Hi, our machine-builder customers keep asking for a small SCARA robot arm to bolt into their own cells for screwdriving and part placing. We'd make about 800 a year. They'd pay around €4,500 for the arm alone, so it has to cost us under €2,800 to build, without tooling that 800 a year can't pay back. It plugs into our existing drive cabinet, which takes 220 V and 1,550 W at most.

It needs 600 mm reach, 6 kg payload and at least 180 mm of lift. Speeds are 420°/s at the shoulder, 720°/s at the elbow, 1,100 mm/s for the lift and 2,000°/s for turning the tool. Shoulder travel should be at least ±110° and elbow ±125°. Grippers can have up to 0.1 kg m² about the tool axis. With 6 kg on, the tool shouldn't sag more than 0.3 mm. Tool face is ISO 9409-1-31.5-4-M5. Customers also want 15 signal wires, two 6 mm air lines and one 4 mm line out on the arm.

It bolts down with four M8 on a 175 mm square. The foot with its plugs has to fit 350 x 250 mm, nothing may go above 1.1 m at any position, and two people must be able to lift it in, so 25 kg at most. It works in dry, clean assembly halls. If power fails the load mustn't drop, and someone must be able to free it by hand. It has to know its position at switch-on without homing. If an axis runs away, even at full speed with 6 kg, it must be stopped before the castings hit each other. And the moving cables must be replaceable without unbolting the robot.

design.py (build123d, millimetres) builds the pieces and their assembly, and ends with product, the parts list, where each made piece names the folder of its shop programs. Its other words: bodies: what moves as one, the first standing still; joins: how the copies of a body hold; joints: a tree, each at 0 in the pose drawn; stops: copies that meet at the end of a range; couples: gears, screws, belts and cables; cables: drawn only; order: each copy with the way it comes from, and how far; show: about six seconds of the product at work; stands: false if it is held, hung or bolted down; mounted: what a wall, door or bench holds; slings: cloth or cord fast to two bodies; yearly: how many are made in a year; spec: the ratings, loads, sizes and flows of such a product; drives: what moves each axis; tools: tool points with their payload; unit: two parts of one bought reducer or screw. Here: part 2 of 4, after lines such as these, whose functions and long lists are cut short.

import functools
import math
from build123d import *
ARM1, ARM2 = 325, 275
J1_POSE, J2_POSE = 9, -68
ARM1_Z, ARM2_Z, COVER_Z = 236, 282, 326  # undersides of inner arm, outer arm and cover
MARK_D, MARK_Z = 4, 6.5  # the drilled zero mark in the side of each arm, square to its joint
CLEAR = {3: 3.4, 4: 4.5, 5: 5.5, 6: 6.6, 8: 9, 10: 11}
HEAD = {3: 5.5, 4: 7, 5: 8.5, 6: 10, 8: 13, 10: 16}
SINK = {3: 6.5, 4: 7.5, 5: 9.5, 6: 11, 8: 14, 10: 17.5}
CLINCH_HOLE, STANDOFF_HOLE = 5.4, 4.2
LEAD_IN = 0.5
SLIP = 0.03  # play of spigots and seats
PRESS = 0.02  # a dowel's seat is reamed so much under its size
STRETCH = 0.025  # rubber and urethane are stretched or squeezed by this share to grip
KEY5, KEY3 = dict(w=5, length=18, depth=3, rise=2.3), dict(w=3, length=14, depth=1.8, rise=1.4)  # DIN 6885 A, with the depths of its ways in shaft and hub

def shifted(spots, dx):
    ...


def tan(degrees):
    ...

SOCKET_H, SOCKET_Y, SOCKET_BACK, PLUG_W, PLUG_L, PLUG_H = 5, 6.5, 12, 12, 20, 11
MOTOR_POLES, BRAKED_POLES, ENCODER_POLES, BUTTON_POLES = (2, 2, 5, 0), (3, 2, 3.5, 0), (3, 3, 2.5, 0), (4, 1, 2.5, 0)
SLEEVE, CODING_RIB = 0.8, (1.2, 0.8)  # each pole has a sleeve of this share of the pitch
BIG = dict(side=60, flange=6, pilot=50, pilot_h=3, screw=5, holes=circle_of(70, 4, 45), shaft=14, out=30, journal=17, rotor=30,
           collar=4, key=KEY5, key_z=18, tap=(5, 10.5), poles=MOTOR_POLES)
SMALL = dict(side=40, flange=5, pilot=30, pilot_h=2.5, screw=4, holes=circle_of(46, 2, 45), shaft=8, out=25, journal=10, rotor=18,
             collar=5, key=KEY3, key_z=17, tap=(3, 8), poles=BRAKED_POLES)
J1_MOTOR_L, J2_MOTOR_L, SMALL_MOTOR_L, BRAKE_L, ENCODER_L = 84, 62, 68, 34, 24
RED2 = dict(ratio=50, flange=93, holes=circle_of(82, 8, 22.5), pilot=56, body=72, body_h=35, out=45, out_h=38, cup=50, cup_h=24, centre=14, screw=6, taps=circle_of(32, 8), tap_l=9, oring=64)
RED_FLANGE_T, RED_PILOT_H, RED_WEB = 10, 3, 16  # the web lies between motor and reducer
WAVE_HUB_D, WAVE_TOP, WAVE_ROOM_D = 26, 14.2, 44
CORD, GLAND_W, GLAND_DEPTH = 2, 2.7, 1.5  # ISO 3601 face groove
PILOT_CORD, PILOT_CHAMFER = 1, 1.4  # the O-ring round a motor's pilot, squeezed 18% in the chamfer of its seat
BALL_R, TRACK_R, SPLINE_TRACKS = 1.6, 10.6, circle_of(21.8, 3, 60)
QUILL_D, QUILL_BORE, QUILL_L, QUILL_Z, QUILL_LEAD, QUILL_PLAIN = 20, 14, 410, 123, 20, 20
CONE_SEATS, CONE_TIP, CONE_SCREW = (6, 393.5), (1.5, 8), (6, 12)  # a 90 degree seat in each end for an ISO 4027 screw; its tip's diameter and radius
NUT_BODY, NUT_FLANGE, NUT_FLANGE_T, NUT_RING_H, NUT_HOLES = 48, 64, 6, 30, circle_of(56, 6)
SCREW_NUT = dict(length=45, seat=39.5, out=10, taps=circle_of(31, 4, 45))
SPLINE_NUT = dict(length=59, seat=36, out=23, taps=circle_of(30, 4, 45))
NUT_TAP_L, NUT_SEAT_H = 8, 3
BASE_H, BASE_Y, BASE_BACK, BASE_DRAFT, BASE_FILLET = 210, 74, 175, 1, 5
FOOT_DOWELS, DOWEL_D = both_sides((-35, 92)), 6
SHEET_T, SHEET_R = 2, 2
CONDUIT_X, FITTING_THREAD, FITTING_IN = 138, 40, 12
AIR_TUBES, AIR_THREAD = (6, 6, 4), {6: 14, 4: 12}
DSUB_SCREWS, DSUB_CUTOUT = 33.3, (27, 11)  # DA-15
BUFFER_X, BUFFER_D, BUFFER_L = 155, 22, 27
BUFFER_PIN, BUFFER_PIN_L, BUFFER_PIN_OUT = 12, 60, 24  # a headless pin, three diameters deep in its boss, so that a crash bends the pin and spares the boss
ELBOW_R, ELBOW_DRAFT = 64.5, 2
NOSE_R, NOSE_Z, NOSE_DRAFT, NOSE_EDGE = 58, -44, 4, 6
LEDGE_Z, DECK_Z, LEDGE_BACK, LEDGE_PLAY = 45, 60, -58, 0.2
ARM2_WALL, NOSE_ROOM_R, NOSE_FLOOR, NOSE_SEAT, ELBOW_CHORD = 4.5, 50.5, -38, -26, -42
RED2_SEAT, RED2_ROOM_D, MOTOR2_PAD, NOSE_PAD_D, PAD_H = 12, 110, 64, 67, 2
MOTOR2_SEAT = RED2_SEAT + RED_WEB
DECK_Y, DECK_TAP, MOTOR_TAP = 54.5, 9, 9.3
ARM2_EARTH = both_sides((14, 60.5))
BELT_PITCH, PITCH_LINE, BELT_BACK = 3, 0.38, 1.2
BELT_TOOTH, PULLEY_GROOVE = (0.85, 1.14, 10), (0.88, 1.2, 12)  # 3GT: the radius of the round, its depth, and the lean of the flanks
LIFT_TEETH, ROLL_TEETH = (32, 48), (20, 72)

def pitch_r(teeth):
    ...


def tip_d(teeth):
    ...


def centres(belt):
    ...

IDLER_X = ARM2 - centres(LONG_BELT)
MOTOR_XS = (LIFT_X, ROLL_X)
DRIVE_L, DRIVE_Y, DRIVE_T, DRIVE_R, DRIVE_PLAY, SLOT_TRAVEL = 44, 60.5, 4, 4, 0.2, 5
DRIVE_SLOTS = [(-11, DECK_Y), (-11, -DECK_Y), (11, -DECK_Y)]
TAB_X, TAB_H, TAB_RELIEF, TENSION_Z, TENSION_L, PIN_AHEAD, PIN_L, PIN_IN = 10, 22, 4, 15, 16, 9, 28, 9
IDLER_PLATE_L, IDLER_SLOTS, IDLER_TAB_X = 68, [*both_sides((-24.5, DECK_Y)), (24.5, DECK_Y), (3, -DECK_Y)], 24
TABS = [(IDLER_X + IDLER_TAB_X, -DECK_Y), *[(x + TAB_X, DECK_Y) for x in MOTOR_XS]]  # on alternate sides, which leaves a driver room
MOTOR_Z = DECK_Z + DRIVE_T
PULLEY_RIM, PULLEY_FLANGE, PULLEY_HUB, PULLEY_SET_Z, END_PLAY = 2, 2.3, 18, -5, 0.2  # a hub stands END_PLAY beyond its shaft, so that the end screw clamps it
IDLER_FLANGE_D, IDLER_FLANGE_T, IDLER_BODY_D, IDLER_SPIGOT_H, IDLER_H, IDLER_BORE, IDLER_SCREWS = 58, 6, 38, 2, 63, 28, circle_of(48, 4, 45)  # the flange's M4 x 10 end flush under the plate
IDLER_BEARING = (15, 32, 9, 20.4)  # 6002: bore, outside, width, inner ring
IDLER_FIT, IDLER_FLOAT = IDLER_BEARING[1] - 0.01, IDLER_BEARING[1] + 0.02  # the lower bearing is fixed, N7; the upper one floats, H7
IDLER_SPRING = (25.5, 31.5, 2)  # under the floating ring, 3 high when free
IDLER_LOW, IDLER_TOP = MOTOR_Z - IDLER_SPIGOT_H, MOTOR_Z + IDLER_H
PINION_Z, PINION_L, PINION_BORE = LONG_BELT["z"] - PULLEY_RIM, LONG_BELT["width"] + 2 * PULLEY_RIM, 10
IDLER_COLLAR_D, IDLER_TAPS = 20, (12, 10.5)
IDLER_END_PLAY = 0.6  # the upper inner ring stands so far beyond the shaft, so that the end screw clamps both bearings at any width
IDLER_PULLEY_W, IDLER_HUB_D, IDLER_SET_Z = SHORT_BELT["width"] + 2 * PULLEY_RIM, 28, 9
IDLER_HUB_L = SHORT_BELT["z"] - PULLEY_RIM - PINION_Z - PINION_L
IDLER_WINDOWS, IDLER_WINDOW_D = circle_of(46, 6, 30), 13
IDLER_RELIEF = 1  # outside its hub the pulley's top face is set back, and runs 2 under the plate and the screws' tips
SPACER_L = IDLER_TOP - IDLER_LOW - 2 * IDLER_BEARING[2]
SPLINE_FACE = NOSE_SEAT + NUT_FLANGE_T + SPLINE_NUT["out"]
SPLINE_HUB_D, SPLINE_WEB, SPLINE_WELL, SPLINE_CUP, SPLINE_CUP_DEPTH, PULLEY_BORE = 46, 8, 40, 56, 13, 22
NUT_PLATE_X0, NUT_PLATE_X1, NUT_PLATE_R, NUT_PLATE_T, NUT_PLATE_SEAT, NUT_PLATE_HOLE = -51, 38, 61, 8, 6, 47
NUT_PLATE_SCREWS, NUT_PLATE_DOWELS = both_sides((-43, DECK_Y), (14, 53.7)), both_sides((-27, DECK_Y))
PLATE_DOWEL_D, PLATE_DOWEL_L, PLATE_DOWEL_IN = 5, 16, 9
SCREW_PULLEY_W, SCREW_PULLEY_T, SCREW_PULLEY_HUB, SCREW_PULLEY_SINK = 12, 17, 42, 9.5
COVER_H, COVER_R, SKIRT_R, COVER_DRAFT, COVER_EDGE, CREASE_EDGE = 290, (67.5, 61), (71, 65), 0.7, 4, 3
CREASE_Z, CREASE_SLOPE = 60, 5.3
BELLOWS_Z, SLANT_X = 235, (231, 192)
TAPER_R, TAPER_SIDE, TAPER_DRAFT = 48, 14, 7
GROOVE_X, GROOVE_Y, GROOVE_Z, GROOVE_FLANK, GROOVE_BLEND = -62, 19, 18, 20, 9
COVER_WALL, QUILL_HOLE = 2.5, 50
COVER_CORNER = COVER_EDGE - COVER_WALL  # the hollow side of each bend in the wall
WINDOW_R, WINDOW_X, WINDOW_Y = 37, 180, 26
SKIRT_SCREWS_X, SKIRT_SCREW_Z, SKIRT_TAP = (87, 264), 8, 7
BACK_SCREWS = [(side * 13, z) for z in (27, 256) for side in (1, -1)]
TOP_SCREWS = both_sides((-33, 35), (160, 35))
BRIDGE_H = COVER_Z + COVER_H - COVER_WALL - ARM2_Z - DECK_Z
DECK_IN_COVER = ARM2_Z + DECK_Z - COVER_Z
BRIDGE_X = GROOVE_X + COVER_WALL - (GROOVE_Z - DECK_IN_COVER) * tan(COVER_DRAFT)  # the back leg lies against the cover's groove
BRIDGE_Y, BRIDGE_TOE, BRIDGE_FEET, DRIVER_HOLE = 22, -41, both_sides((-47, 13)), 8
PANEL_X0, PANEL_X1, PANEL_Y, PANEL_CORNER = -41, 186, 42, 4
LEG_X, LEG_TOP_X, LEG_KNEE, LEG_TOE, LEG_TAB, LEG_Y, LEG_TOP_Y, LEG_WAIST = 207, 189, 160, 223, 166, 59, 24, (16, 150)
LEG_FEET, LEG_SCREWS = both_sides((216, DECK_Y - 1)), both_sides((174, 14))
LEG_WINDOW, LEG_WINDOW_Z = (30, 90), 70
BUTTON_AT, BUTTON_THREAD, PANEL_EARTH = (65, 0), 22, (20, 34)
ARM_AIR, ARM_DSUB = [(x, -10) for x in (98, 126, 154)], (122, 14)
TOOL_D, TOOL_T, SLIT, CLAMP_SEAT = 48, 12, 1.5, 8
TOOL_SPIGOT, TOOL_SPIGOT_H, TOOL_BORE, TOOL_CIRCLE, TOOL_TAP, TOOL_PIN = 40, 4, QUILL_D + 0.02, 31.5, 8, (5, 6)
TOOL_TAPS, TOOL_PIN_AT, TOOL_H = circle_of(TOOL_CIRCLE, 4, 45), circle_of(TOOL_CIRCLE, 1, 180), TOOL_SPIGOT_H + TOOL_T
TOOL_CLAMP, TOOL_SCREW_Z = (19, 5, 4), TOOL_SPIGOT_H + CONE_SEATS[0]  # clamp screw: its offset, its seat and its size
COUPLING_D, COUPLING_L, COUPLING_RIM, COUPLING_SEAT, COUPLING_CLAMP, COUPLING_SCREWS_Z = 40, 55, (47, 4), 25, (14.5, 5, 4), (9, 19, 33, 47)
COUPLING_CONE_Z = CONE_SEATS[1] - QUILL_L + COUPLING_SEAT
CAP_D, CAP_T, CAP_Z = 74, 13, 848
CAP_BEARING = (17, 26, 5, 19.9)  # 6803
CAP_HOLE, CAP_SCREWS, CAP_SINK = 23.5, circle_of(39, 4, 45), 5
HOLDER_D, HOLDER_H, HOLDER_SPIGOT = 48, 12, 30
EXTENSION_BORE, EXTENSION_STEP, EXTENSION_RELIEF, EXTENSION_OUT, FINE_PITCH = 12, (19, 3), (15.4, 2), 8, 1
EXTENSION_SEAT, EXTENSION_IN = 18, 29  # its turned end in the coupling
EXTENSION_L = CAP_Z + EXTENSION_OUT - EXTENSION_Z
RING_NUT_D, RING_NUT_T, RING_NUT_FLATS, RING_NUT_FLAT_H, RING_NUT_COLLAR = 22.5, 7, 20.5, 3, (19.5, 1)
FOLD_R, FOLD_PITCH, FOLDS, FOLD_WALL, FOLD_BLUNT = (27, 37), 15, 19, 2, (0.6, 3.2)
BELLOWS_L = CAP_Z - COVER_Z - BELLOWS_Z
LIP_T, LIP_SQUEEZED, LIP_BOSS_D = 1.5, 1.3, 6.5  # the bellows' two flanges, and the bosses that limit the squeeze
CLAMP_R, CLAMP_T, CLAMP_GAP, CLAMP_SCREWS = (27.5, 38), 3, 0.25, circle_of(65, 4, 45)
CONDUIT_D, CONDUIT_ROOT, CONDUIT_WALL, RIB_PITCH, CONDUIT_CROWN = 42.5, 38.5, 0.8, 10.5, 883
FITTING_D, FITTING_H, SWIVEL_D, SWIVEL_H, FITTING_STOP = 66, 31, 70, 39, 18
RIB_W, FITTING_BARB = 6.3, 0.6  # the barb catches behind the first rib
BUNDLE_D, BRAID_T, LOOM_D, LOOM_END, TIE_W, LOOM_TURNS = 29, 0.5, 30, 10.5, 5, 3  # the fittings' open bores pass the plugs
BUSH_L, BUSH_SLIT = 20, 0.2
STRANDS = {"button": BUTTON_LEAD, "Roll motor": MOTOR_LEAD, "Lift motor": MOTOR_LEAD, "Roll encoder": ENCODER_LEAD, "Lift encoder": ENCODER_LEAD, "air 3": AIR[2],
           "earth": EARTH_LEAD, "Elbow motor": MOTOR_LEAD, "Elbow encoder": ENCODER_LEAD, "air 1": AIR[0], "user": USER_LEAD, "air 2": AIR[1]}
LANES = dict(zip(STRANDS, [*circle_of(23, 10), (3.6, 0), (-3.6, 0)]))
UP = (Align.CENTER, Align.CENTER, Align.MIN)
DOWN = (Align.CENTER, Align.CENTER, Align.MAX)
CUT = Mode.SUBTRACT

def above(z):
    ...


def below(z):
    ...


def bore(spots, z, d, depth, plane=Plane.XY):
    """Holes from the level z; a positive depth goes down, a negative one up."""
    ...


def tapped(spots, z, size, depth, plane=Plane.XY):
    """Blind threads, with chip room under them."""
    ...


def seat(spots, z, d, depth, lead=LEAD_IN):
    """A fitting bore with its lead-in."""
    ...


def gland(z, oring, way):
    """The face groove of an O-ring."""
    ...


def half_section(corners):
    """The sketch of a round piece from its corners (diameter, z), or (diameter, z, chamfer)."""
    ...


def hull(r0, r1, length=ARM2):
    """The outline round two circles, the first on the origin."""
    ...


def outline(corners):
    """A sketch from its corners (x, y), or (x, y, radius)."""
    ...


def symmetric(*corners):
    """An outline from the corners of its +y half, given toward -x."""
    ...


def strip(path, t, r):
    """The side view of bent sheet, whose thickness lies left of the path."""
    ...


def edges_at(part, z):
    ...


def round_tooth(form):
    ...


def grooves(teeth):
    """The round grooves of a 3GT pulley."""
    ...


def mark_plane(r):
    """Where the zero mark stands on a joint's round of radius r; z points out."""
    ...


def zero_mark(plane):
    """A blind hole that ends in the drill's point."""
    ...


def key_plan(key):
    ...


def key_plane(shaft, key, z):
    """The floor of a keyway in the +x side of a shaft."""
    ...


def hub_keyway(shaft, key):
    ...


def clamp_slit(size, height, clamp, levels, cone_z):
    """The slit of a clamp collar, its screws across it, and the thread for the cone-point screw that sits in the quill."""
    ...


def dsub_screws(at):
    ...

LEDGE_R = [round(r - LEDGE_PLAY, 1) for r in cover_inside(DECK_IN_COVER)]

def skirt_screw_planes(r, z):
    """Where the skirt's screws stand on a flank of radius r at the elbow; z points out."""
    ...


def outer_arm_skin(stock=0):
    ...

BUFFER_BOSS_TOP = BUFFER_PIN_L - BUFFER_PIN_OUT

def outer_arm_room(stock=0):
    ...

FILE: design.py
DRIVE_SCREWS = [*shifted(IDLER_SLOTS, IDLER_X), *[spot for x in MOTOR_XS for spot in shifted(DRIVE_SLOTS, x)]]
TENSION_PINS = shifted(TABS, PIN_AHEAD)
DECK_TAPS = [*BRIDGE_FEET, *ARM2_EARTH, *DRIVE_SCREWS, *LEG_FEET, *shifted(NUT_PLATE_SCREWS, ARM2)]
ARM2_MARK = mark_plane(ELBOW_R - (LEDGE_Z - MARK_Z - MARK_D) * tan(ELBOW_DRAFT))


def make_outer_arm():
    with BuildPart() as arm:
        add(outer_arm_skin())
        add(outer_arm_room(), mode=CUT)
        bore([(0, 0)], 0, RED2_ROOM_D, -RED2_SEAT)
        seat([(0, 0)], RED2_SEAT, RED2["pilot"] + SLIP, -RED_PILOT_H - 0.5)
        seat([(0, 0)], MOTOR2_SEAT, BIG["pilot"] + SLIP, RED_WEB, PILOT_CHAMFER)
        gland(RED2_SEAT, RED2["oring"], 1)
        bore(RED2["holes"], RED2_SEAT, 5, -RED_WEB)
        tapped(BIG["holes"], MOTOR2_SEAT, 5, MOTOR_TAP)
        seat([(ARM2, 0)], NOSE_SEAT, NUT_BODY + SLIP, NOSE_SEAT - NOSE_Z)
        bore(shifted(NUT_HOLES, ARM2), NOSE_SEAT, 4, NOSE_SEAT - NOSE_Z)
        seat([(BUFFER_X, 0)], 0, BUFFER_PIN - PRESS, -BUFFER_BOSS_TOP)
        tapped(DECK_TAPS, DECK_Z, 4, DECK_TAP)
        bore(TENSION_PINS, DECK_Z, DOWEL_D - PRESS, PIN_IN + 1)
        bore(shifted(NUT_PLATE_DOWELS, ARM2), DECK_Z, PLATE_DOWEL_D - PRESS, PLATE_DOWEL_IN + 1)
        for plane in skirt_screw_planes(LEDGE_R[0], COVER_Z + SKIRT_SCREW_Z - ARM2_Z):
            tapped([(0, 0)], 0, 4, SKIRT_TAP, plane)
        zero_mark(ARM2_MARK)
    return arm.part


# ================================================================ belt drives
TAB_Y = 2 * DECK_Y - DRIVE_Y
TAB_BEND = DRIVE_T + DRIVE_R
DRIVE_PLATE = dict(length=DRIVE_L, tab=(TAB_X, DECK_Y), pilot=SMALL["pilot"], slots=DRIVE_SLOTS, taps=SMALL["holes"])
IDLER_PLATE = dict(length=IDLER_PLATE_L, tab=(IDLER_TAB_X, -DECK_Y), pilot=IDLER_BODY_D, slots=IDLER_SLOTS, taps=IDLER_SCREWS)


def slotted_plan(kind, tab_end):
    """Flat, with the tab for the tension screw reaching to tab_end."""
    x, y, gap, side = kind["length"] / 2, TAB_Y - TAB_RELIEF, kind["tab"][0] - TAB_BEND - DRIVE_T, math.copysign(1, kind["tab"][1])
    corners = [(-x, -DRIVE_Y, 3), (x, -DRIVE_Y, 3), (x, y, 3), (gap, y, 1.8), (gap, TAB_Y, 1.8), (tab_end, TAB_Y), (tab_end, DRIVE_Y), (-x, DRIVE_Y, 3)]
    with BuildSketch() as plan:
        add(outline([(u, side * v, *r) for u, v, *r in corners]))
        Circle((kind["pilot"] + DRIVE_PLAY) / 2, mode=CUT)
        with Locations(kind["slots"]):
            SlotCenterToCenter(SLOT_TRAVEL, CLEAR[4], mode=CUT)
    return plan.sketch


def slotted_plate(kind):
    x, y = kind["tab"]
    with BuildPart() as plate:
        extrude(slotted_plan(kind, x - TAB_BEND), DRIVE_T)
        extrude(Pos(0, y, 0) * strip([(x - TAB_BEND - 1, 0), (x, 0), (x, TAB_H)], DRIVE_T, DRIVE_R), DRIVE_Y - DECK_Y, both=True)
        bore(kind["taps"], 0, 4, -DRIVE_T)
        bore([(y, TENSION_Z)], x, 4, DRIVE_T, Plane.YZ)
    return plate.part


def make_drive_plate():
    return slotted_plate(DRIVE_PLATE)


def make_idler_plate():
    return slotted_plate(IDLER_PLATE)


SPRING_SEAT = IDLER_H - IDLER_BEARING[2] - IDLER_SPRING[2]
IDLER_HOUSING_SECTION = [
    (IDLER_FIT, -IDLER_SPIGOT_H, 0.3), (IDLER_BODY_D, -IDLER_SPIGOT_H, LEAD_IN), (IDLER_BODY_D, 0), (IDLER_FLANGE_D, 0, LEAD_IN), (IDLER_FLANGE_D, IDLER_FLANGE_T, LEAD_IN),
    (IDLER_BODY_D, IDLER_FLANGE_T), (IDLER_BODY_D, IDLER_H, LEAD_IN), (IDLER_FLOAT, IDLER_H, 0.3), (IDLER_FLOAT, SPRING_SEAT),
    (IDLER_BORE, SPRING_SEAT), (IDLER_BORE, IDLER_BEARING[2] - IDLER_SPIGOT_H), (IDLER_FIT, IDLER_BEARING[2] - IDLER_SPIGOT_H)]


def make_idler_housing():
    with BuildPart() as housing:
        revolve(half_section(IDLER_HOUSING_SECTION))
        bore(IDLER_SCREWS, 0, CLEAR[4], -IDLER_FLANGE_T)
    return housing.part


# The shaft's levels are taken from the pinion's lower face.
IDLER_COLLAR = (PINION_L + IDLER_HUB_L + IDLER_PULLEY_W, IDLER_LOW - PINION_Z)
IDLER_SHAFT_L, IDLER_STEP = IDLER_TOP - IDLER_END_PLAY - PINION_Z, PINION_L + END_PLAY
IDLER_KEYS = [(PINION_BORE, KEY3, PINION_L / 2), (IDLER_BEARING[0], KEY5, (PINION_L + IDLER_COLLAR[0]) / 2)]
IDLER_SHAFT_SECTION = [
    (0, END_PLAY), (PINION_BORE - 0.01, END_PLAY, LEAD_IN), (PINION_BORE - 0.01, IDLER_STEP), (IDLER_BEARING[0] - 0.02, IDLER_STEP, LEAD_IN), (IDLER_BEARING[0] - 0.02, IDLER_COLLAR[0]),
    (IDLER_COLLAR_D, IDLER_COLLAR[0], 0.3), (IDLER_COLLAR_D, IDLER_COLLAR[1], 0.3), (IDLER_BEARING[0], IDLER_COLLAR[1]), (IDLER_BEARING[0], IDLER_SHAFT_L, LEAD_IN), (0, IDLER_SHAFT_L)]


def make_idler_shaft():
    with BuildPart() as shaft:
        revolve(half_section(IDLER_SHAFT_SECTION))
        for d, key, z in IDLER_KEYS:
            extrude(key_plane(d, key, z) * key_plan(key), key["w"], mode=CUT)
        tapped([(0, 0)], IDLER_SHAFT_L, 5, IDLER_TAPS[0])
        tapped([(0, 0)], END_PLAY, 4, -IDLER_TAPS[1])
    return shaft.part


SPACER_SECTION = [(IDLER_BEARING[0] + 0.2, 0), (IDLER_COLLAR_D, 0, 0.3), (IDLER_COLLAR_D, SPACER_L, 0.3), (IDLER_BEARING[0] + 0.2, SPACER_L)]


def make_idler_spacer():
    with BuildPart() as spacer:
        revolve(half_section(SPACER_SECTION))
    return spacer.part


# The three large pulleys are turned from 3GT pulley bar, which is sold with its grooves cut.
IDLER_PULLEY_L = IDLER_HUB_L + IDLER_PULLEY_W
IDLER_PULLEY_SECTION = [
    (IDLER_BEARING[0], 0, LEAD_IN), (IDLER_HUB_D, 0, LEAD_IN), (IDLER_HUB_D, IDLER_HUB_L), (tip_d(ROLL_TEETH[1]), IDLER_HUB_L, 0.3),
    (tip_d(ROLL_TEETH[1]), IDLER_PULLEY_L - IDLER_RELIEF, 0.3), (IDLER_HUB_D, IDLER_PULLEY_L - IDLER_RELIEF), (IDLER_HUB_D, IDLER_PULLEY_L, 0.3), (IDLER_BEARING[0], IDLER_PULLEY_L, LEAD_IN)]


def make_idler_pulley():
    with BuildPart() as pulley:
        revolve(half_section(IDLER_PULLEY_SECTION))
        extrude(above(IDLER_HUB_L) * grooves(ROLL_TEETH[1]), IDLER_PULLEY_W, mode=CUT)
        hub_keyway(IDLER_BEARING[0], KEY5)
        bore(IDLER_WINDOWS, IDLER_HUB_L, IDLER_WINDOW_D, -IDLER_PULLEY_W)
        bore([(0, IDLER_SET_Z)], 0, 4, -IDLER_HUB_D, Plane.YZ)
    return pulley.part


SPLINE_TEETH = (PINION_Z - SPLINE_FACE, PINION_Z + PINION_L - SPLINE_FACE)
SPLINE_PULLEY_SECTION = [
    (SPLINE_NUT["seat"] + SLIP, -NUT_SEAT_H, LEAD_IN), (SPLINE_HUB_D, -NUT_SEAT_H, LEAD_IN), (SPLINE_HUB_D, SPLINE_TEETH[0]), (tip_d(ROLL_TEETH[1]), SPLINE_TEETH[0], 0.3),
    (tip_d(ROLL_TEETH[1]), SPLINE_TEETH[1], 0.3), (SPLINE_CUP, SPLINE_TEETH[1], LEAD_IN), (SPLINE_CUP, SPLINE_TEETH[1] - SPLINE_CUP_DEPTH), (SPLINE_WELL, SPLINE_TEETH[1] - SPLINE_CUP_DEPTH),
    (SPLINE_WELL, SPLINE_WEB), (PULLEY_BORE, SPLINE_WEB), (PULLEY_BORE, 0), (SPLINE_NUT["seat"] + SLIP, 0)]


def make_spline_pulley():
    with BuildPart() as pulley:
        revolve(half_section(SPLINE_PULLEY_SECTION))
        extrude(above(SPLINE_TEETH[0]) * grooves(ROLL_TEETH[1]), PINION_L, mode=CUT)
        bore(SPLINE_NUT["taps"], 0, CLEAR[4], -SPLINE_WEB)
    return pulley.part


SCREW_PULLEY_SECTION = [
    (SCREW_NUT["seat"] + SLIP, -NUT_SEAT_H, 0.3), (tip_d(LIFT_TEETH[1]), -NUT_SEAT_H, 0.3), (tip_d(LIFT_TEETH[1]), SCREW_PULLEY_W, 0.3),
    (SCREW_PULLEY_HUB, SCREW_PULLEY_W), (SCREW_PULLEY_HUB, SCREW_PULLEY_T, 0.3), (PULLEY_BORE - 1, SCREW_PULLEY_T, 0.3), (PULLEY_BORE - 1, 0), (SCREW_NUT["seat"] + SLIP, 0)]


def make_screw_pulley():
    with BuildPart() as pulley:
        revolve(half_section(SCREW_PULLEY_SECTION))
        extrude(above(-NUT_SEAT_H) * grooves(LIFT_TEETH[1]), NUT_SEAT_H + SCREW_PULLEY_W, mode=CUT)
        bore(SCREW_NUT["taps"], SCREW_PULLEY_T, CLEAR[4], SCREW_PULLEY_T)
        bore(SCREW_NUT["taps"], SCREW_PULLEY_T, SINK[4], SCREW_PULLEY_SINK)
    return pulley.part


def nut_plate_plan():
    with BuildSketch() as plan:
        Circle(NUT_PLATE_R)
        Rectangle(NUT_PLATE_R, 2 * NUT_PLATE_R, align=(Align.MAX, Align.CENTER))
        add(symmetric((NUT_PLATE_X1, 2 * NUT_PLATE_R), (NUT_PLATE_X0, 2 * NUT_PLATE_R)), mode=Mode.INTERSECT)
        fillet(plan.vertices().filter_by(lambda v: abs(v.X) > 1), 4)
    return plan.sketch


def make_nut_plate():
    with BuildPart() as plate:
        extrude(nut_plate_plan(), NUT_PLATE_T)
        bore([(0, 0)], 0, NUT_PLATE_HOLE, -NUT_PLATE_T)
        seat([(0, 0)], NUT_PLATE_T, NUT_FLANGE + SLIP, NUT_PLATE_T - NUT_PLATE_SEAT)
        bore(NUT_HOLES, 0, 4, -NUT_PLATE_T)
        bore(NUT_PLATE_SCREWS, 0, CLEAR[4], -NUT_PLATE_T)
        bore(NUT_PLATE_DOWELS, 0, PLATE_DOWEL_D + SLIP, -NUT_PLATE_T)
    return plate.part


# ================================================================ bridge and cover
BRIDGE_PATH = [(BRIDGE_TOE, 0), (BRIDGE_X, 0), (BRIDGE_X + BRIDGE_H * tan(COVER_DRAFT), BRIDGE_H), (PANEL_X1, BRIDGE_H)]
BRIDGE_BACK = Plane((BRIDGE_X, 0, 0), x_dir=(0, -1, 0), z_dir=(-1, 0, tan(COVER_DRAFT)))
BRIDGE_BACK_NUTS = [(y, z - DECK_IN_COVER) for y, z in BACK_SCREWS]
PANEL_HOLES = [([(0, 0)], FITTING_THREAD + 0.5), ([BUTTON_AT], BUTTON_THREAD + 0.3), (LEG_SCREWS, CLEAR[4]), *[([at], AIR_THREAD[d] + 0.3) for at, d in zip(ARM_AIR, AIR_TUBES)]]


def make_bridge():
    """Back leg and user panel in one."""
    with BuildPart() as bridge:
        extrude(strip(BRIDGE_PATH[::-1], SHEET_T, SHEET_R), BRIDGE_Y, both=True)
        extrude(below(BRIDGE_H) * symmetric((PANEL_X1, PANEL_Y, PANEL_CORNER), (PANEL_X0, PANEL_Y, PANEL_CORNER)), SHEET_T)
        for spots, d in [*PANEL_HOLES, (TOP_SCREWS, CLINCH_HOLE), ([PANEL_EARTH], 4), (dsub_screws(ARM_DSUB), CLEAR[3]), (BRIDGE_FEET, DRIVER_HOLE)]:
            bore(spots, BRIDGE_H, d, SHEET_T)
        with BuildSketch(above(BRIDGE_H)), Locations(ARM_DSUB):
            RectangleRounded(*DSUB_CUTOUT, 2)
        extrude(amount=-SHEET_T, mode=CUT)
        bore(BRIDGE_BACK_NUTS, 1, CLINCH_HOLE, SHEET_T + 2, BRIDGE_BACK)
        bore(BRIDGE_FEET, 0, CLEAR[4], -SHEET_T)
    return bridge.part


LEG_H = BRIDGE_H - SHEET_T
LEG_PATH = [(LEG_TAB, LEG_H - SHEET_T), (LEG_TOP_X - SHEET_T, LEG_H - SHEET_T), (LEG_X - SHEET_T, LEG_KNEE), (LEG_X - SHEET_T, 0), (LEG_TOE, 0)]


def make_bridge_leg():
    with BuildPart() as leg:
        extrude(strip(LEG_PATH, SHEET_T, SHEET_R), LEG_Y, both=True)
        with BuildSketch(Plane.YZ):
            half = [(LEG_Y, 0), (LEG_Y, LEG_WAIST[0]), (LEG_TOP_Y, LEG_WAIST[1]), (LEG_TOP_Y, LEG_H)]
            add(outline([*half, *[(-y, z) for y, z in half[::-1]]]))
            with Locations((0, LEG_WINDOW_Z)):
                SlotOverall(LEG_WINDOW[1], LEG_WINDOW[0], rotation=90, mode=CUT)
        extrude(amount=LEG_TOE, mode=Mode.INTERSECT)
        bore(LEG_FEET, 0, CLEAR[4], -SHEET_T)
        bore(LEG_SCREWS, LEG_H, CLINCH_HOLE, SHEET_T)
    return leg.part


def grooved_plan(radii, inset):
    """The cover's plan at the skirt's edge, with the groove down its back blended in."""
    floor, flare = GROOVE_X - GROOVE_Z * tan(COVER_DRAFT) + inset, 20
    y = GROOVE_Y + inset * tan(GROOVE_FLANK / 2)
    with BuildSketch() as plan:
        add(hull(radii[0] - inset, radii[1] - inset))
        add(symmetric((floor, y), (floor - flare, y + flare / tan(GROOVE_FLANK))), mode=CUT)
        fillet(plan.vertices().group_by(Axis.X)[0], GROOVE_BLEND - inset)
    return plan.sketch


def cover_hood(plan, draft, inset):
    """A plan drawn up to the top, notched for the bellows and rounded."""
    with BuildPart() as hood:
        extrude(plan, COVER_H - inset, taper=draft)
        run = (SLANT_X[0] - SLANT_X[1]) / (COVER_H - BELLOWS_Z)
        foot = SLANT_X[0] - inset * (math.hypot(1, run) - run)
        notch = outline([(foot, BELLOWS_Z - inset, COVER_CORNER + inset), (2 * ARM2, BELLOWS_Z - inset), (2 * ARM2, BELLOWS_Z - inset + 100), (foot - 100 * run, BELLOWS_Z - inset + 100)])
        extrude(Plane.XZ * notch, ARM2, both=True, mode=CUT)
        tops = hood.faces().filter_by(lambda f: f.normal_at().Z > 0.5)
        valley = lambda e: abs(e.center().X - foot) < COVER_EDGE and abs(e.center().Y) < 0.1
        fillet([e for e in tops.edges() if not valley(e)], COVER_EDGE - inset)
    return hood.part


@functools.cache
def cover_body(inset=0):
    """The cover's outside, or with an inset of one wall the room in it."""
    with BuildPart() as body:
        add(cover_hood(grooved_plan(COVER_R, inset), COVER_DRAFT, inset))
        nose = TAPER_R + BELLOWS_Z * tan(TAPER_DRAFT) - inset
        add(cover_hood(hull(nose + ARM2 * math.sin(math.radians(TAPER_SIDE)), nose), TAPER_DRAFT, inset), mode=Mode.INTERSECT)
        add(cover_skirt(inset))
        if not inset:
            with Locations([(ARM2 + x, y, BELLOWS_Z) for x, y in CLAMP_SCREWS]):
                Cylinder(LIP_BOSS_D / 2, LIP_SQUEEZED, align=UP)
    return body.part


def cover_skirt(inset):
    with BuildPart() as skirt:
        extrude(grooved_plan(SKIRT_R, inset), 2 * CREASE_Z, taper=COVER_DRAFT)
        split(bisect_by=Plane((0, 0, CREASE_Z - inset), z_dir=(-tan(CREASE_SLOPE), 0, -1)))
        fillet(skirt.faces().sort_by(Axis.Z)[-1].edges(), COVER_CORNER if inset else CREASE_EDGE)
        add(cover_sill(inset))
    return skirt.part


def cover_sill(inset):
    """The 45 degree ramp in which the groove ends, rounded into the skirt and into the groove's floor."""
    floor = lambda z: GROOVE_X + inset + (z - GROOVE_Z) * tan(COVER_DRAFT)
    z, run = GROOVE_Z - inset * tan(22.5), COVER_WALL
    with BuildPart() as sill:
        extrude(hull(SKIRT_R[0] - inset, SKIRT_R[1] - inset), GROOVE_Z + COVER_EDGE, taper=COVER_DRAFT)
        split(bisect_by=Plane((floor(z), 0, z), z_dir=(1, 0, -1)))
        fillet(sill.edges().sort_by_distance((-SKIRT_R[0], 0, z / 2))[0], COVER_EDGE - inset)
        cove = outline([(floor(z) - run, z - run), (floor(z) + run, z - run), (floor(z + run), z + run), (floor(z), z, COVER_CORNER + inset)])
        extrude(Plane.XZ * cove, GROOVE_Y + 2 * run, both=True)
    return sill.part


def cover_window():
    with BuildSketch() as window:
        add(symmetric((WINDOW_X, WINDOW_Y, 6), (0, WINDOW_Y)))
        Circle(WINDOW_R)
        fillet(window.vertices().filter_by_position(Axis.X, 1, WINDOW_R), 6)
    return window.sketch


COVER_BACK = Plane((GROOVE_X - GROOVE_Z * tan(COVER_DRAFT), 0, 0), x_dir=(0, -1, 0), z_dir=(-1, 0, tan(COVER_DRAFT)))
SKIRT_SEATS = skirt_screw_planes(SKIRT_R[0] - (SKIRT_SCREW_Z - 4) * tan(COVER_DRAFT), SKIRT_SCREW_Z)


def cover_openings():
    """What the mould leaves open in the top and in the ledge."""
    with BuildPart() as openings:
        extrude(above(COVER_H) * cover_window(), -COVER_WALL)
        for spots, z, d, boss in ((TOP_SCREWS, COVER_H, CLEAR[4], 0), ([(ARM2, 0)], BELLOWS_Z, QUILL_HOLE, 0), (shifted(CLAMP_SCREWS, ARM2), BELLOWS_Z, CLEAR[3], LIP_SQUEEZED)):
            with Locations([(x, y, z - COVER_WALL) for x, y in spots]):
                Cylinder(d / 2, COVER_WALL + boss, align=UP)
    return openings.part


def make_cover():
    with BuildPart() as cover:
        add(cover_body())
        add(cover_body(COVER_WALL), mode=CUT)
        add(cover_openings(), mode=CUT)
        bore(BACK_SCREWS, 1, CLEAR[4], COVER_WALL + 2, COVER_BACK)
        for plane in SKIRT_SEATS:
            bore([(0, 0)], 1, CLEAR[4], COVER_WALL + 2, plane)
    return cover.part


# ================================================================ quill
TOOL_SECTION = [(TOOL_BORE, 0, LEAD_IN), (TOOL_SPIGOT, 0, LEAD_IN), (TOOL_SPIGOT, TOOL_SPIGOT_H), (TOOL_D, TOOL_SPIGOT_H, 0.8), (TOOL_D, TOOL_H, LEAD_IN), (TOOL_BORE, TOOL_H, LEAD_IN)]


def make_tool_flange():
    """The cone-point screw gives it its height and angle on the quill, and keeps it on; the clamp takes up the play."""
    with BuildPart() as flange:
        revolve(half_section(TOOL_SECTION))
        clamp_slit(TOOL_D, TOOL_H, TOOL_CLAMP, [TOOL_SCREW_Z], TOOL_SCREW_Z)
        tapped(TOOL_TAPS, 0, 5, -TOOL_TAP)
        bore(TOOL_PIN_AT, 0, TOOL_PIN[0], -TOOL_PIN[1])
    return flange.part


COUPLING_SECTION = [
    (QUILL_D + SLIP, 0, LEAD_IN), (COUPLING_RIM[0], 0, 0.3), (*COUPLING_RIM, LEAD_IN), (COUPLING_D, COUPLING_RIM[1]), (COUPLING_D, COUPLING_L, 0.8),
    (EXTENSION_SEAT, COUPLING_L, 0.3), (EXTENSION_SEAT, COUPLING_SEAT + LEAD_IN), (QUILL_D + SLIP, COUPLING_SEAT + LEAD_IN)]


def make_stop_coupling():
    with BuildPart() as coupling:
        revolve(half_section(COUPLING_SECTION))
        clamp_slit(COUPLING_RIM[0], COUPLING_L, COUPLING_CLAMP, COUPLING_SCREWS_Z, COUPLING_CONE_Z)
    return coupling.part


JOURNAL_Z = EXTENSION_L - EXTENSION_OUT - CAP_BEARING[2]
RELIEF_Z = EXTENSION_L - EXTENSION_OUT - 0.5

EXTENSION_SECTION = [
    (EXTENSION_BORE, 0), (EXTENSION_SEAT - SLIP, 0, LEAD_IN), (EXTENSION_SEAT - SLIP, EXTENSION_IN), (QUILL_D, EXTENSION_IN),
    (QUILL_D, JOURNAL_Z - EXTENSION_STEP[1]), (EXTENSION_STEP[0], JOURNAL_Z - EXTENSION_STEP[1]), (EXTENSION_STEP[0], JOURNAL_Z),
    (CAP_BEARING[0], JOURNAL_Z), (CAP_BEARING[0], RELIEF_Z), (EXTENSION_RELIEF[0], RELIEF_Z), (EXTENSION_RELIEF[0], RELIEF_Z + EXTENSION_RELIEF[1]),
    (CAP_BEARING[0], RELIEF_Z + EXTENSION_RELIEF[1]), (CAP_BEARING[0], EXTENSION_L, 0.7), (EXTENSION_BORE, EXTENSION_L)]


def make_quill_extension():
    with BuildPart() as extension:
        revolve(half_section(EXTENSION_SECTION))
    return extension.part


RING_NUT_SECTION = [
    (CAP_BEARING[0], 0), (RING_NUT_COLLAR[0], 0), (RING_NUT_COLLAR[0], RING_NUT_COLLAR[1]), (RING_NUT_D, RING_NUT_COLLAR[1]), (RING_NUT_D, RING_NUT_T, 0.3), (CAP_BEARING[0], RING_NUT_T)]


def make_bearing_nut():  # M17 x 1
    with BuildPart() as nut:
        revolve(half_section(RING_NUT_SECTION))
        with Locations([(side * (RING_NUT_FLATS / 2 + 2), 0, RING_NUT_T) for side in (1, -1)]):
            Box(4, RING_NUT_D, RING_NUT_FLAT_H, align=DOWN, mode=CUT)
    return nut.part


HOLDER_SECTION = [
    (CAP_HOLE, -HOLDER_H, LEAD_IN), (HOLDER_D, -HOLDER_H, 1), (HOLDER_D, -LIP_SQUEEZED, LEAD_IN), (HOLDER_SPIGOT, -LIP_SQUEEZED), (HOLDER_SPIGOT, 0, 0.3),
    (CAP_BEARING[1], 0, 0.3), (CAP_BEARING[1], -CAP_BEARING[2]), (CAP_HOLE, -CAP_BEARING[2])]


def make_bearing_holder():
    with BuildPart() as holder:
        revolve(half_section(HOLDER_SECTION))
        bore(CAP_SCREWS, 0, 3, HOLDER_H)
    return holder.part


CAP_SECTION = [(CAP_HOLE, 0, 0.3), (CAP_D, 0, LEAD_IN), (CAP_D, CAP_T, 1), (CAP_HOLE, CAP_T, 1)]


def make_bellows_cap():
    with BuildPart() as cap:
        revolve(half_section(CAP_SECTION))
        bore(CAP_SCREWS, CAP_T, CLEAR[3], CAP_T)
        bore(CAP_SCREWS, CAP_T, SINK[3], CAP_SINK)
    return cap.part


def bellows_walls():
    """The outer and the inner line of its section, (diameter, z) from below."""
    top = BELLOWS_L - LIP_T
    folds = [(2 * FOLD_R[k % 2], top - (2 * FOLDS - 1 - k) * FOLD_PITCH / 2) for k in range(2 * FOLDS)]
    outer = [(2 * CLAMP_R[1], 0), (2 * CLAMP_R[1], LIP_T), (2 * FOLD_R[0], LIP_T), *folds, (2 * FOLD_R[1], BELLOWS_L), (HOLDER_SPIGOT + 0.5, BELLOWS_L)]
    root = 2 * (FOLD_R[0] - FOLD_WALL)
    inner = [(root, 0), (root, folds[0][1]), *[(d - 2 * FOLD_WALL, z, FOLD_BLUNT[k % 2]) for k, (d, z) in enumerate(folds[1:-1], 1)], (2 * (FOLD_R[1] - FOLD_WALL), top), (HOLDER_SPIGOT + 0.5, top)]
    return outer, inner


def make_bellows():
    outer, inner = bellows_walls()
    with BuildPart() as bellows:
        revolve(half_section(outer + inner[::-1]))
        bore(CLAMP_SCREWS, 0, LIP_BOSS_D + 0.5, -LIP_T)
        bore(CAP_SCREWS, BELLOWS_L, CLEAR[3], LIP_T)
    return bellows.part


def clamp_plan():
    with BuildSketch() as plan:
        Circle(CLAMP_R[1])
        Circle(CLAMP_R[0], mode=CUT)
        split(bisect_by=Plane.XZ.offset(-CLAMP_GAP), keep=Keep.BOTTOM)
    return plan.sketch


def make_bellows_clamp():  # half a ring
    with BuildPart() as clamp:
        extrude(clamp_plan(), CLAMP_T)
        bore(CLAMP_SCREWS[:2], 0, 3, -CLAMP_T)
    return clamp.part


# ================================================================ bought parts
def motor_plan(size):
    """The square of a servo motor, its corners relieved for the screws."""
    corner = size["holes"][0][0] - size["screw"]
    with BuildSketch() as plan:
        Rectangle(size["side"], size["side"])
        with PolarLocations(0, 4):
            add(outline([(corner, corner, size["screw"]), (size["side"], corner), (size["side"], size["side"]), (corner, size["side"])]), mode=CUT)
    return plan.sketch


def socket_plane(size, y, z):
    """The face of a motor's socket; its x is the way that the lead leaves."""
    return Plane((size["side"] / 2 + SOCKET_H, y, z), x_dir=(0, 0, -1), z_dir=(1, 0, 0))


def plug_nose(poles, more=0):
    """A sleeve for each pole, and the coding rib on one of them."""
    columns, rows, pitch, code = poles
    with BuildSketch() as nose:
        with GridLocations(pitch, pitch, columns, rows):
            Rectangle(SLEEVE * pitch + more, SLEEVE * pitch + more)
        with Locations(((code - (columns - 1) / 2) * pitch, (rows - 1 + SLEEVE) * pitch / 2)):
            Rectangle(CODING_RIB[0], 2 * CODING_RIB[1])
    return nose.sketch


def socket(plane, poles):
    with Locations(plane.location):
        Box(PLUG_W, PLUG_W, SOCKET_H + 7, align=DOWN)
    extrude(plane * plug_nose(poles), -SOCKET_H, mode=CUT)


def make_motor(size, length):
    with BuildPart() as motor:
        with BuildSketch(below(0)):
            RectangleRounded(size["side"], size["side"], 3)
        extrude(amount=size["flange"])
        extrude(motor_plan(size), -length)
        Cylinder(size["pilot"] / 2, size["pilot_h"], align=UP)
        socket(socket_plane(size, SOCKET_Y, SOCKET_BACK - length), size["poles"])
        bore([(0, 0)], size["pilot_h"], size["journal"] + 0.1, length + size["pilot_h"])
        bore([(0, 0)], -10, size["rotor"] + 1, length - 20)
        bore(size["holes"], 0, CLEAR[size["screw"]], size["flange"])
    return motor.part


def motor_key(size):
    return key_plane(size["shaft"], size["key"], size["key_z"])


def make_rotor(size, length, tail=0):
    journal, end = size["journal"], -length - tail - ENCODER_L / 2
    with BuildPart() as rotor:
        revolve(half_section([(0, end), (journal, end), (journal, 10.5 - length), (size["rotor"], 10.5 - length), (size["rotor"], -10.5), (journal, -10.5),
                              (journal, size["collar"]), (size["shaft"], size["collar"]), (size["shaft"], size["out"], LEAD_IN), (0, size["out"])]))
        extrude(motor_key(size) * key_plan(size["key"]), size["key"]["w"], mode=CUT)
        tapped([(0, 0)], size["out"], *size["tap"])
    return rotor.part


def make_brake():
    with BuildPart() as brake:
        extrude(motor_plan(SMALL), -BRAKE_L)
        bore([(0, 0)], 0, SMALL["journal"] + 0.1, BRAKE_L)
    return brake.part


def make_encoder(size):
    with BuildPart() as encoder:
        Cylinder(size["side"] / 2 - 1.5, ENCODER_L, align=DOWN)
        fillet(edges_at(encoder, -ENCODER_L), 2)
        socket(socket_plane(size, -SOCKET_Y, -SOCKET_BACK), ENCODER_POLES)
        bore([(0, 0)], 0, size["journal"] + 1, ENCODER_L / 2 + 1)
    return encoder.part


def make_motor_plug(poles):
    with BuildPart() as plug:
        Box(PLUG_L, PLUG_W, PLUG_H, align=UP)
        chamfer(edges_at(plug, PLUG_H), 1.5)
        extrude(plug_nose(poles, 2 * PRESS), 0.5 - SOCKET_H)
    return plug.part


def make_key(size):
    with BuildPart() as key:
        extrude(key_plan(size), size["w"])
    return key.part


def make_circular_spline(red):
    """The rigid ring, with the outer ring of the crossed roller bearing."""
    with BuildPart() as ring:
        revolve(half_section([(red["cup"] + 0.4, -RED_PILOT_H), (red["pilot"], -RED_PILOT_H, LEAD_IN), (red["pilot"], 0), (red["flange"], 0, LEAD_IN), (red["flange"], RED_FLANGE_T, LEAD_IN),
                              (red["body"], RED_FLANGE_T), (red["body"], red["body_h"], 1), (red["out"] + 0.1, red["body_h"]), (red["out"] + 0.1, red["cup_h"] + 2.1),
                              (red["cup"] + 4, red["cup_h"] + 2.1), (red["cup"] + 4, 12), (red["cup"] + 0.4, 12)]))
        bore(red["holes"], 0, CLEAR[5], -RED_FLANGE_T)
    return ring.part


def make_flexspline(red):
    """The thin cup, with the output flange."""
    with BuildPart() as cup:
        revolve(half_section([(red["cup"] - 1.4, 0), (red["cup"], 0), (red["cup"], red["cup_h"] + 2), (red["out"], red["cup_h"] + 2), (red["out"], red["out_h"], LEAD_IN),
                              (red["centre"], red["out_h"], LEAD_IN), (red["centre"], red["out_h"] - 6), (0, red["out_h"] - 6), (0, red["cup_h"]), (red["cup"] - 1.4, red["cup_h"])]))
        tapped(red["taps"], red["out_h"], red["screw"], red["tap_l"])
    return cup.part


def make_wave_generator(red):
    foot = BIG["collar"] - RED_WEB
    with BuildPart() as wave:
        revolve(half_section([(BIG["shaft"] + SLIP, foot, 0.3), (WAVE_HUB_D, foot, LEAD_IN), (WAVE_HUB_D, 1), (red["cup"] - 1.6, 1, LEAD_IN), (red["cup"] - 1.6, 10, LEAD_IN),
                              (WAVE_HUB_D, 10), (WAVE_HUB_D, WAVE_TOP, LEAD_IN), (BIG["shaft"] + SLIP, WAVE_TOP)]))
        hub_keyway(BIG["shaft"], KEY5)
    return wave.part


def make_nut_ring():
    """The flanged outer ring of a nut's support bearing."""
    with BuildPart() as ring:
        revolve(half_section([(SCREW_NUT["seat"] + 0.1, 0), (NUT_FLANGE, 0, LEAD_IN), (NUT_FLANGE, -NUT_FLANGE_T, 0.3), (NUT_BODY, -NUT_FLANGE_T), (NUT_BODY, -NUT_RING_H, 1), (SCREW_NUT["seat"] + 0.1, -NUT_RING_H)]))
        bore(NUT_HOLES, 0, CLEAR[4], NUT_FLANGE_T)
    return ring.part


def make_nut(nut):
    end = nut["out"] - nut["length"]
    with BuildPart() as body:
        step = [(nut["seat"], 2), (SCREW_NUT["seat"], 2)] if nut is SPLINE_NUT else []
        revolve(half_section([(QUILL_D + 0.1, nut["out"], 0.3), (nut["seat"], nut["out"], LEAD_IN), *step, (SCREW_NUT["seat"], end, 1), (QUILL_D + 0.1, end, 0.3)]))
        tapped(nut["taps"], nut["out"], 4, NUT_TAP_L)
        if nut is SPLINE_NUT:  # its three rows of balls
            with Locations([(x, y, end + 4) for x, y in SPLINE_TRACKS]):
                Cylinder(BALL_R - SLIP, nut["length"] - 8, align=UP)
    return body.part


def make_quill():
    """Hollow, with one helical and three straight ball tracks, and a cone seat in each end."""
    with BuildPart() as turn:
        helix = Wire([Edge.make_helix(QUILL_LEAD, QUILL_LEAD, TRACK_R)])
        sweep(Face(Wire.make_circle(BALL_R, Plane(helix @ 0, z_dir=helix % 0))), helix, is_frenet=True)
    with BuildPart() as quill:
        revolve(half_section([(QUILL_BORE, 0, LEAD_IN), (QUILL_D, 0, LEAD_IN), (QUILL_D, QUILL_L, LEAD_IN), (QUILL_BORE, QUILL_L, LEAD_IN)]))
        with Locations([(0, 0, z) for z in range(QUILL_PLAIN, QUILL_L - QUILL_PLAIN, QUILL_LEAD)]):
            add(turn.part, rotation=(0, 0, 30), mode=CUT)
        bore(SPLINE_TRACKS, 0, 2 * BALL_R, -QUILL_L)
        with Locations([Pos(0, CONE_TIP[1], z) * Rot(-90, 0, 0) for z in CONE_SEATS]):
            Cone(CONE_TIP[0] / 2, CONE_TIP[0] / 2 + 3, 3, align=UP, mode=CUT)
            Cylinder(CONE_TIP[0] / 2, 2, align=DOWN, mode=CUT)
    return quill.part


def make_belt(belt):
    """Its teeth stand at even steps along the pitch line, in mesh with both pulleys."""
    small, large = map(pitch_r, belt["teeth"])
    length, count = centres(belt), belt["length"] // BELT_PITCH
    lean = math.asin((large - small) / length)
    wrap, span = small * (math.pi / 2 - lean), length * math.cos(lean)
    half, places = wrap + span + large * (math.pi / 2 + lean), []
    for s in ((k + 0.5) * 2 * half / count for k in range(count // 2)):
        on_large = s > wrap + span
        angle = (half - s) / large if on_large else math.pi - min(s, wrap) / small
        x, r, along = (length, large, 0) if on_large else (0, small, max(s - wrap, 0))
        places += [Pos(x, 0) * Rot(0, 0, side * math.degrees(angle)) * Pos(r - PITCH_LINE, -side * along) for side in (1, -1)]
    inside = [tip_d(z) / 2 for z in belt["teeth"]]
    with BuildPart() as loop:
        with BuildSketch():
            add(hull(inside[0] + BELT_BACK, inside[1] + BELT_BACK, length))
            add(hull(*inside, length), mode=CUT)
            with Locations(places):
                add(round_tooth(BELT_TOOTH))
        extrude(amount=belt["width"])
    return loop.part


def make_stock_pulley(belt, shaft, hub=0):
    """The belt's small pulley, flanged and keyed; z = 0 is the belt's lower edge. A hub under it has a set screw on the key."""
    teeth, width = belt["teeth"][0], belt["width"]
    with BuildPart() as pulley:
        with Locations((0, 0, -1)):
            Cylinder(tip_d(teeth) / 2, width + 2, align=UP)
        extrude(above(-1) * grooves(teeth), width + 2, mode=CUT)
        with Locations((0, 0, 0.5 - PULLEY_RIM), (0, 0, width + PULLEY_RIM - 0.5)):
            Cylinder(tip_d(teeth) / 2 + PULLEY_FLANGE, 1)
        if hub:
            with Locations((0, 0, -PULLEY_RIM)):
                Cylinder(PULLEY_HUB / 2, hub, align=DOWN)
            bore([(0, PULLEY_SET_Z)], 0, 3, -PULLEY_HUB, Plane.YZ)
        bore([(0, 0)], 40, shaft + 0.01, 80)
        hub_keyway(shaft, KEY3)
    return pulley.part


def make_motor_pulley(belt):
    """Its teeth lie next to the motor's bearing, and its hub reaches just past the shaft's end."""
    return make_stock_pulley(belt, SMALL["shaft"], belt["z"] - PULLEY_RIM - PULLEY_END)


PULLEY_END = MOTOR_Z - SMALL["out"] - END_PLAY


def make_ring(inside, outside, height):
    with BuildPart() as ring:
        revolve(half_section([(inside, 0), (outside, 0), (outside, height), (inside, height)]))
    return ring.part


def make_o_ring(inside, cord=CORD):
    with BuildPart() as ring:
        Torus((inside + cord) / 2, cord / 2)
    return ring.part


def make_dowel(d, length):
    with BuildPart() as dowel:
        revolve(half_section([(0, 0), (d, 0, LEAD_IN), (d, length, LEAD_IN), (0, length)]))
    return dowel.part


def make_earth_stud():
    with BuildPart() as stud:
        revolve(half_section([(0, 0), (4, 0), (4, STUD_L, LEAD_IN), (0, STUD_L)]))
    return stud.part


def hexagon(flats):
    with BuildSketch() as sketch:
        RegularPolygon(flats / 2, 6, major_radius=False, rotation=30)
    return sketch.sketch


@functools.cache
def make_screw(d, length, kind="cap"):
    key = {3: 2.5, 4: 3, 5: 4, 6: 5, 8: 6, 10: 8}[d]
    head, top, key = {
        "cap": ([(d, 0), (HEAD[d], 0), (HEAD[d], d, 0.1 * d), (0, d)], d, key),
        "button": ([(d, 0), (1.9 * d, 0), (1.9 * d, 0.08 * d), (1.5 * d, 0.35 * d), (0.8 * d, 0.55 * d), (0, 0.55 * d)], 0.55 * d, key - 0.5),
        "set": ([(d, 0), (0, 0)], 0, d / 2)}[kind]
    with BuildPart() as screw:
        revolve(half_section([(0, -length), (d, -length, 0.12 * d), *head]))
        extrude(above(top) * hexagon(key), -0.4 * d, mode=CUT)
    return screw.part


def make_cone_screw():
    d, length = CONE_SCREW
    with BuildPart() as screw:
        revolve(half_section([(0, -length), (CONE_TIP[0], -length), (d, (d - CONE_TIP[0]) / 2 - length), (d, 0, LEAD_IN), (0, 0)]))
        extrude(hexagon(d / 2), -0.5 * d, mode=CUT)
    return screw.part


LOCK_H, LOCK_L = 5, 8


def make_screw_lock():
    """The tapped post that takes a D-sub plug's jack screw."""
    with BuildPart() as lock:
        extrude(hexagon(4.8), LOCK_H)
        revolve(half_section([(0, -LOCK_L), (3, -LOCK_L, 0.3), (3, 0), (0, 0)]))
        bore([(0, 0)], LOCK_H, 3, LOCK_H - 1)
    return lock.part


def make_nylon_nut():
    with BuildPart() as nut:
        extrude(hexagon(5.5), 2.4)
        Cylinder(2.6, 4, align=UP)
        bore([(0, 0)], 0, 3, -4)
    return nut.part


def make_clinch_nut():
    with BuildPart() as nut:
        revolve(half_section([(4, -0.9), (CLINCH_HOLE, -0.9), (CLINCH_HOLE, 0), (7.9, 0), (7.9, 2), (4, 2)]))
    return nut.part


def make_locknut(thread, flats, height):
    with BuildPart() as nut:
        extrude(hexagon(flats), height)
        bore([(0, 0)], 0, thread, -height)
    return nut.part


def conduit_socket(top):
    """From the mouth down: the barb, the stop for the conduit, and the bore for the loom."""
    catch = FITTING_STOP + RIB_W + 0.1
    return [(CONDUIT_D + 0.3, top, 1), (CONDUIT_D + 0.3, catch + 3), (CONDUIT_D - 2 * FITTING_BARB, catch + 0.5), (CONDUIT_D - 2 * FITTING_BARB, catch),
            (CONDUIT_D + 0.3, catch), (CONDUIT_D + 0.3, FITTING_STOP), (LOOM_D, FITTING_STOP)]


def make_conduit_fitting():
    with BuildPart() as fitting:
        revolve(half_section([(LOOM_D, -FITTING_IN), (FITTING_THREAD, -FITTING_IN, 1), (FITTING_THREAD, 0), (FITTING_D - 4, 0), (FITTING_D - 4, 7), (FITTING_D, 9), (FITTING_D, FITTING_H), *conduit_socket(FITTING_H)]))
        fillet(edges_at(fitting, FITTING_H).sort_by(SortBy.LENGTH)[-1], 6)
    return fitting.part


def make_swivel_base():
    """It stands still and grips the loom's split bush, so that the loom twists over the conduit's whole length."""
    with BuildPart() as base:
        revolve(half_section([(LOOM_D, -FITTING_IN, LEAD_IN), (FITTING_THREAD, -FITTING_IN, 1), (FITTING_THREAD, 0), (SWIVEL_D - 4, 0), (SWIVEL_D - 4, 4), (50, 4), (50, 10, LEAD_IN), (LOOM_D, 10, 1)]))
    return base.part


def make_swivel_sleeve():
    with BuildPart() as sleeve:
        revolve(half_section([(LOOM_D, 10.1), (50.1, 10.1), (50.1, 4.2), (SWIVEL_D, 4.2), (SWIVEL_D, SWIVEL_H), *conduit_socket(SWIVEL_H)]))
        fillet(edges_at(sleeve, SWIVEL_H).sort_by(SortBy.LENGTH)[-1], 5)
        extrude(hexagon(SWIVEL_D - 3), SWIVEL_H, mode=Mode.INTERSECT)
    return sleeve.part


PANEL_Z, PLATE_Z = ARM2_Z + DECK_Z + BRIDGE_H, BASE_H + SHEET_T
ON_ARM1 = Pos(0, 0, ARM1_Z) * Rot(0, 0, 180 + J1_POSE)
ON_ARM2 = ON_ARM1 * Pos(ARM1, 0, ARM2_Z - ARM1_Z) * Rot(0, 0, J2_POSE)


def reach_back(shoulder):
    a = math.radians(J1_POSE + shoulder)
    return Vector(CONDUIT_X + ARM1 * math.cos(a), ARM1 * math.sin(a))


def heading(v):
    return math.degrees(math.atan2(v.Y, v.X))


def arch(short):
    """The conduit's middle line from the elbow to the base, ending so far above both plates."""
    span = reach_back(0).length
    spring = CONDUIT_CROWN - span / 2
    return Wire([Edge.make_line((0, 0, PANEL_Z + short), (0, 0, spring)), Edge.make_three_point_arc((0, 0, spring), (span / 2, 0, CONDUIT_CROWN), (span, 0, spring)),
                 Edge.make_line((span, 0, spring), (span, 0, PLATE_Z + short))])


def make_conduit():
    path = arch(FITTING_STOP)
    count, width = round(path.length / RIB_PITCH), RIB_W
    with BuildPart() as conduit:
        sweep(Plane(path @ 0) * Face(Wire.make_circle(CONDUIT_ROOT / 2), [Wire.make_circle(CONDUIT_ROOT / 2 - CONDUIT_WALL)]), path)
        ribs = [(width / 2 + k * (path.length - width) / count) / path.length for k in range(count + 1)]
        with Locations([Plane(path @ t, x_dir=(0, 1, 0), z_dir=path % t).location * Pos(0, 0, -width / 2) for t in ribs]):
            add(make_ring(CONDUIT_ROOT - CONDUIT_WALL, CONDUIT_D, width))
    return conduit.part


def lay(share):
    """How far the loom's strands are turned from the arch's plane, at a share of its length from the elbow."""
    start, twist = 180 + J1_POSE + J2_POSE - heading(reach_back(0)), 2 * heading(reach_back(0)) - J1_POSE - J2_POSE
    return start + share * (360 * LOOM_TURNS + twist)


def make_loom_bush():
    """Slit from every hole to its rim, so that it goes onto the finished loom, which it grips once it is pushed into a fitting."""
    with BuildPart() as bush:
        Cylinder(LOOM_D * (1 + STRETCH) / 2, BUSH_L, align=UP)
        for strand, (d, _) in STRANDS.items():
            spot = Vector(LANES[strand])
            bore([LANES[strand]], 0, d, -BUSH_L)
            with Locations(Pos(spot) * Rot(0, 0, heading(spot) + 90 * (spot.length < d))):  # the two in the middle are slit to a neighbour
                Box(LOOM_D / 3, BUSH_SLIT, BUSH_L, align=(Align.MIN, Align.CENTER, Align.MIN), mode=CUT)
    return bush.part


def make_loom():
    """All leads and tubes, stranded so that each lies as long inside the bend as outside, and taped at both ends."""
    path = arch(LOOM_END)
    with BuildPart() as loom:
        with BuildSketch(Plane(path @ 0)):
            Circle(BUNDLE_D / 2)
            Circle(BUNDLE_D / 2 - BRAID_T, mode=CUT)
            Rectangle(1, BUNDLE_D, align=(Align.CENTER, Align.MIN), mode=CUT)
        sweep(path=path)
        with Locations(path @ 0, path @ 1):
            Cylinder(LOOM_D / 2, FITTING_STOP - LOOM_END, align=UP)
        with Locations(arch(FITTING_STOP) @ 1):  # at the base's end it is taped out to the conduit's bore
            add(make_ring(BUNDLE_D - 2 * BRAID_T, CONDUIT_ROOT - CONDUIT_WALL / 2, TIE_W))
    return loom.part


def make_cable_unit():
    with BuildPart() as unit:
        add(make_conduit())
        add(make_loom())
    return unit.part


CONNECTOR_IN, UNION_IN, DSUB_IN, BUTTON_IN, USER_PLUG_L = 14, 12, 9, 30, 10


def make_connector(thread, d, length):
    """A round bulkhead socket with the cabinet's plug on it."""
    with BuildPart() as connector:
        revolve(half_section([(0, -CONNECTOR_IN), (thread, -CONNECTOR_IN, 1), (thread, 0), (d - 4, 0), (d - 4, 5), (thread, 5), (thread, 12), (d, 12, 1), (d, length, 4), (0.45 * d, length), (0.45 * d, length - 6), (0, length - 6)]))
    return connector.part


def make_air_union(tube):
    thread = AIR_THREAD[tube]
    with BuildPart() as union:
        revolve(half_section([(tube, -UNION_IN), (thread, -UNION_IN, 0.7), (thread, 0), (thread - 1, 0), (thread - 1, 13), (tube + 3, 13), (tube + 3, 15), (thread + 1, 15), (thread + 1, 17.5, LEAD_IN), (tube, 17.5)]))
        extrude(hexagon(thread + 3), 7)
        bore([(0, 0)], 0, tube, -7)
    return union.part


CATCH_Z, CATCH_H = -3.5, 0.9  # the back of the ramp that a plug's latch hooks behind, from the socket's face
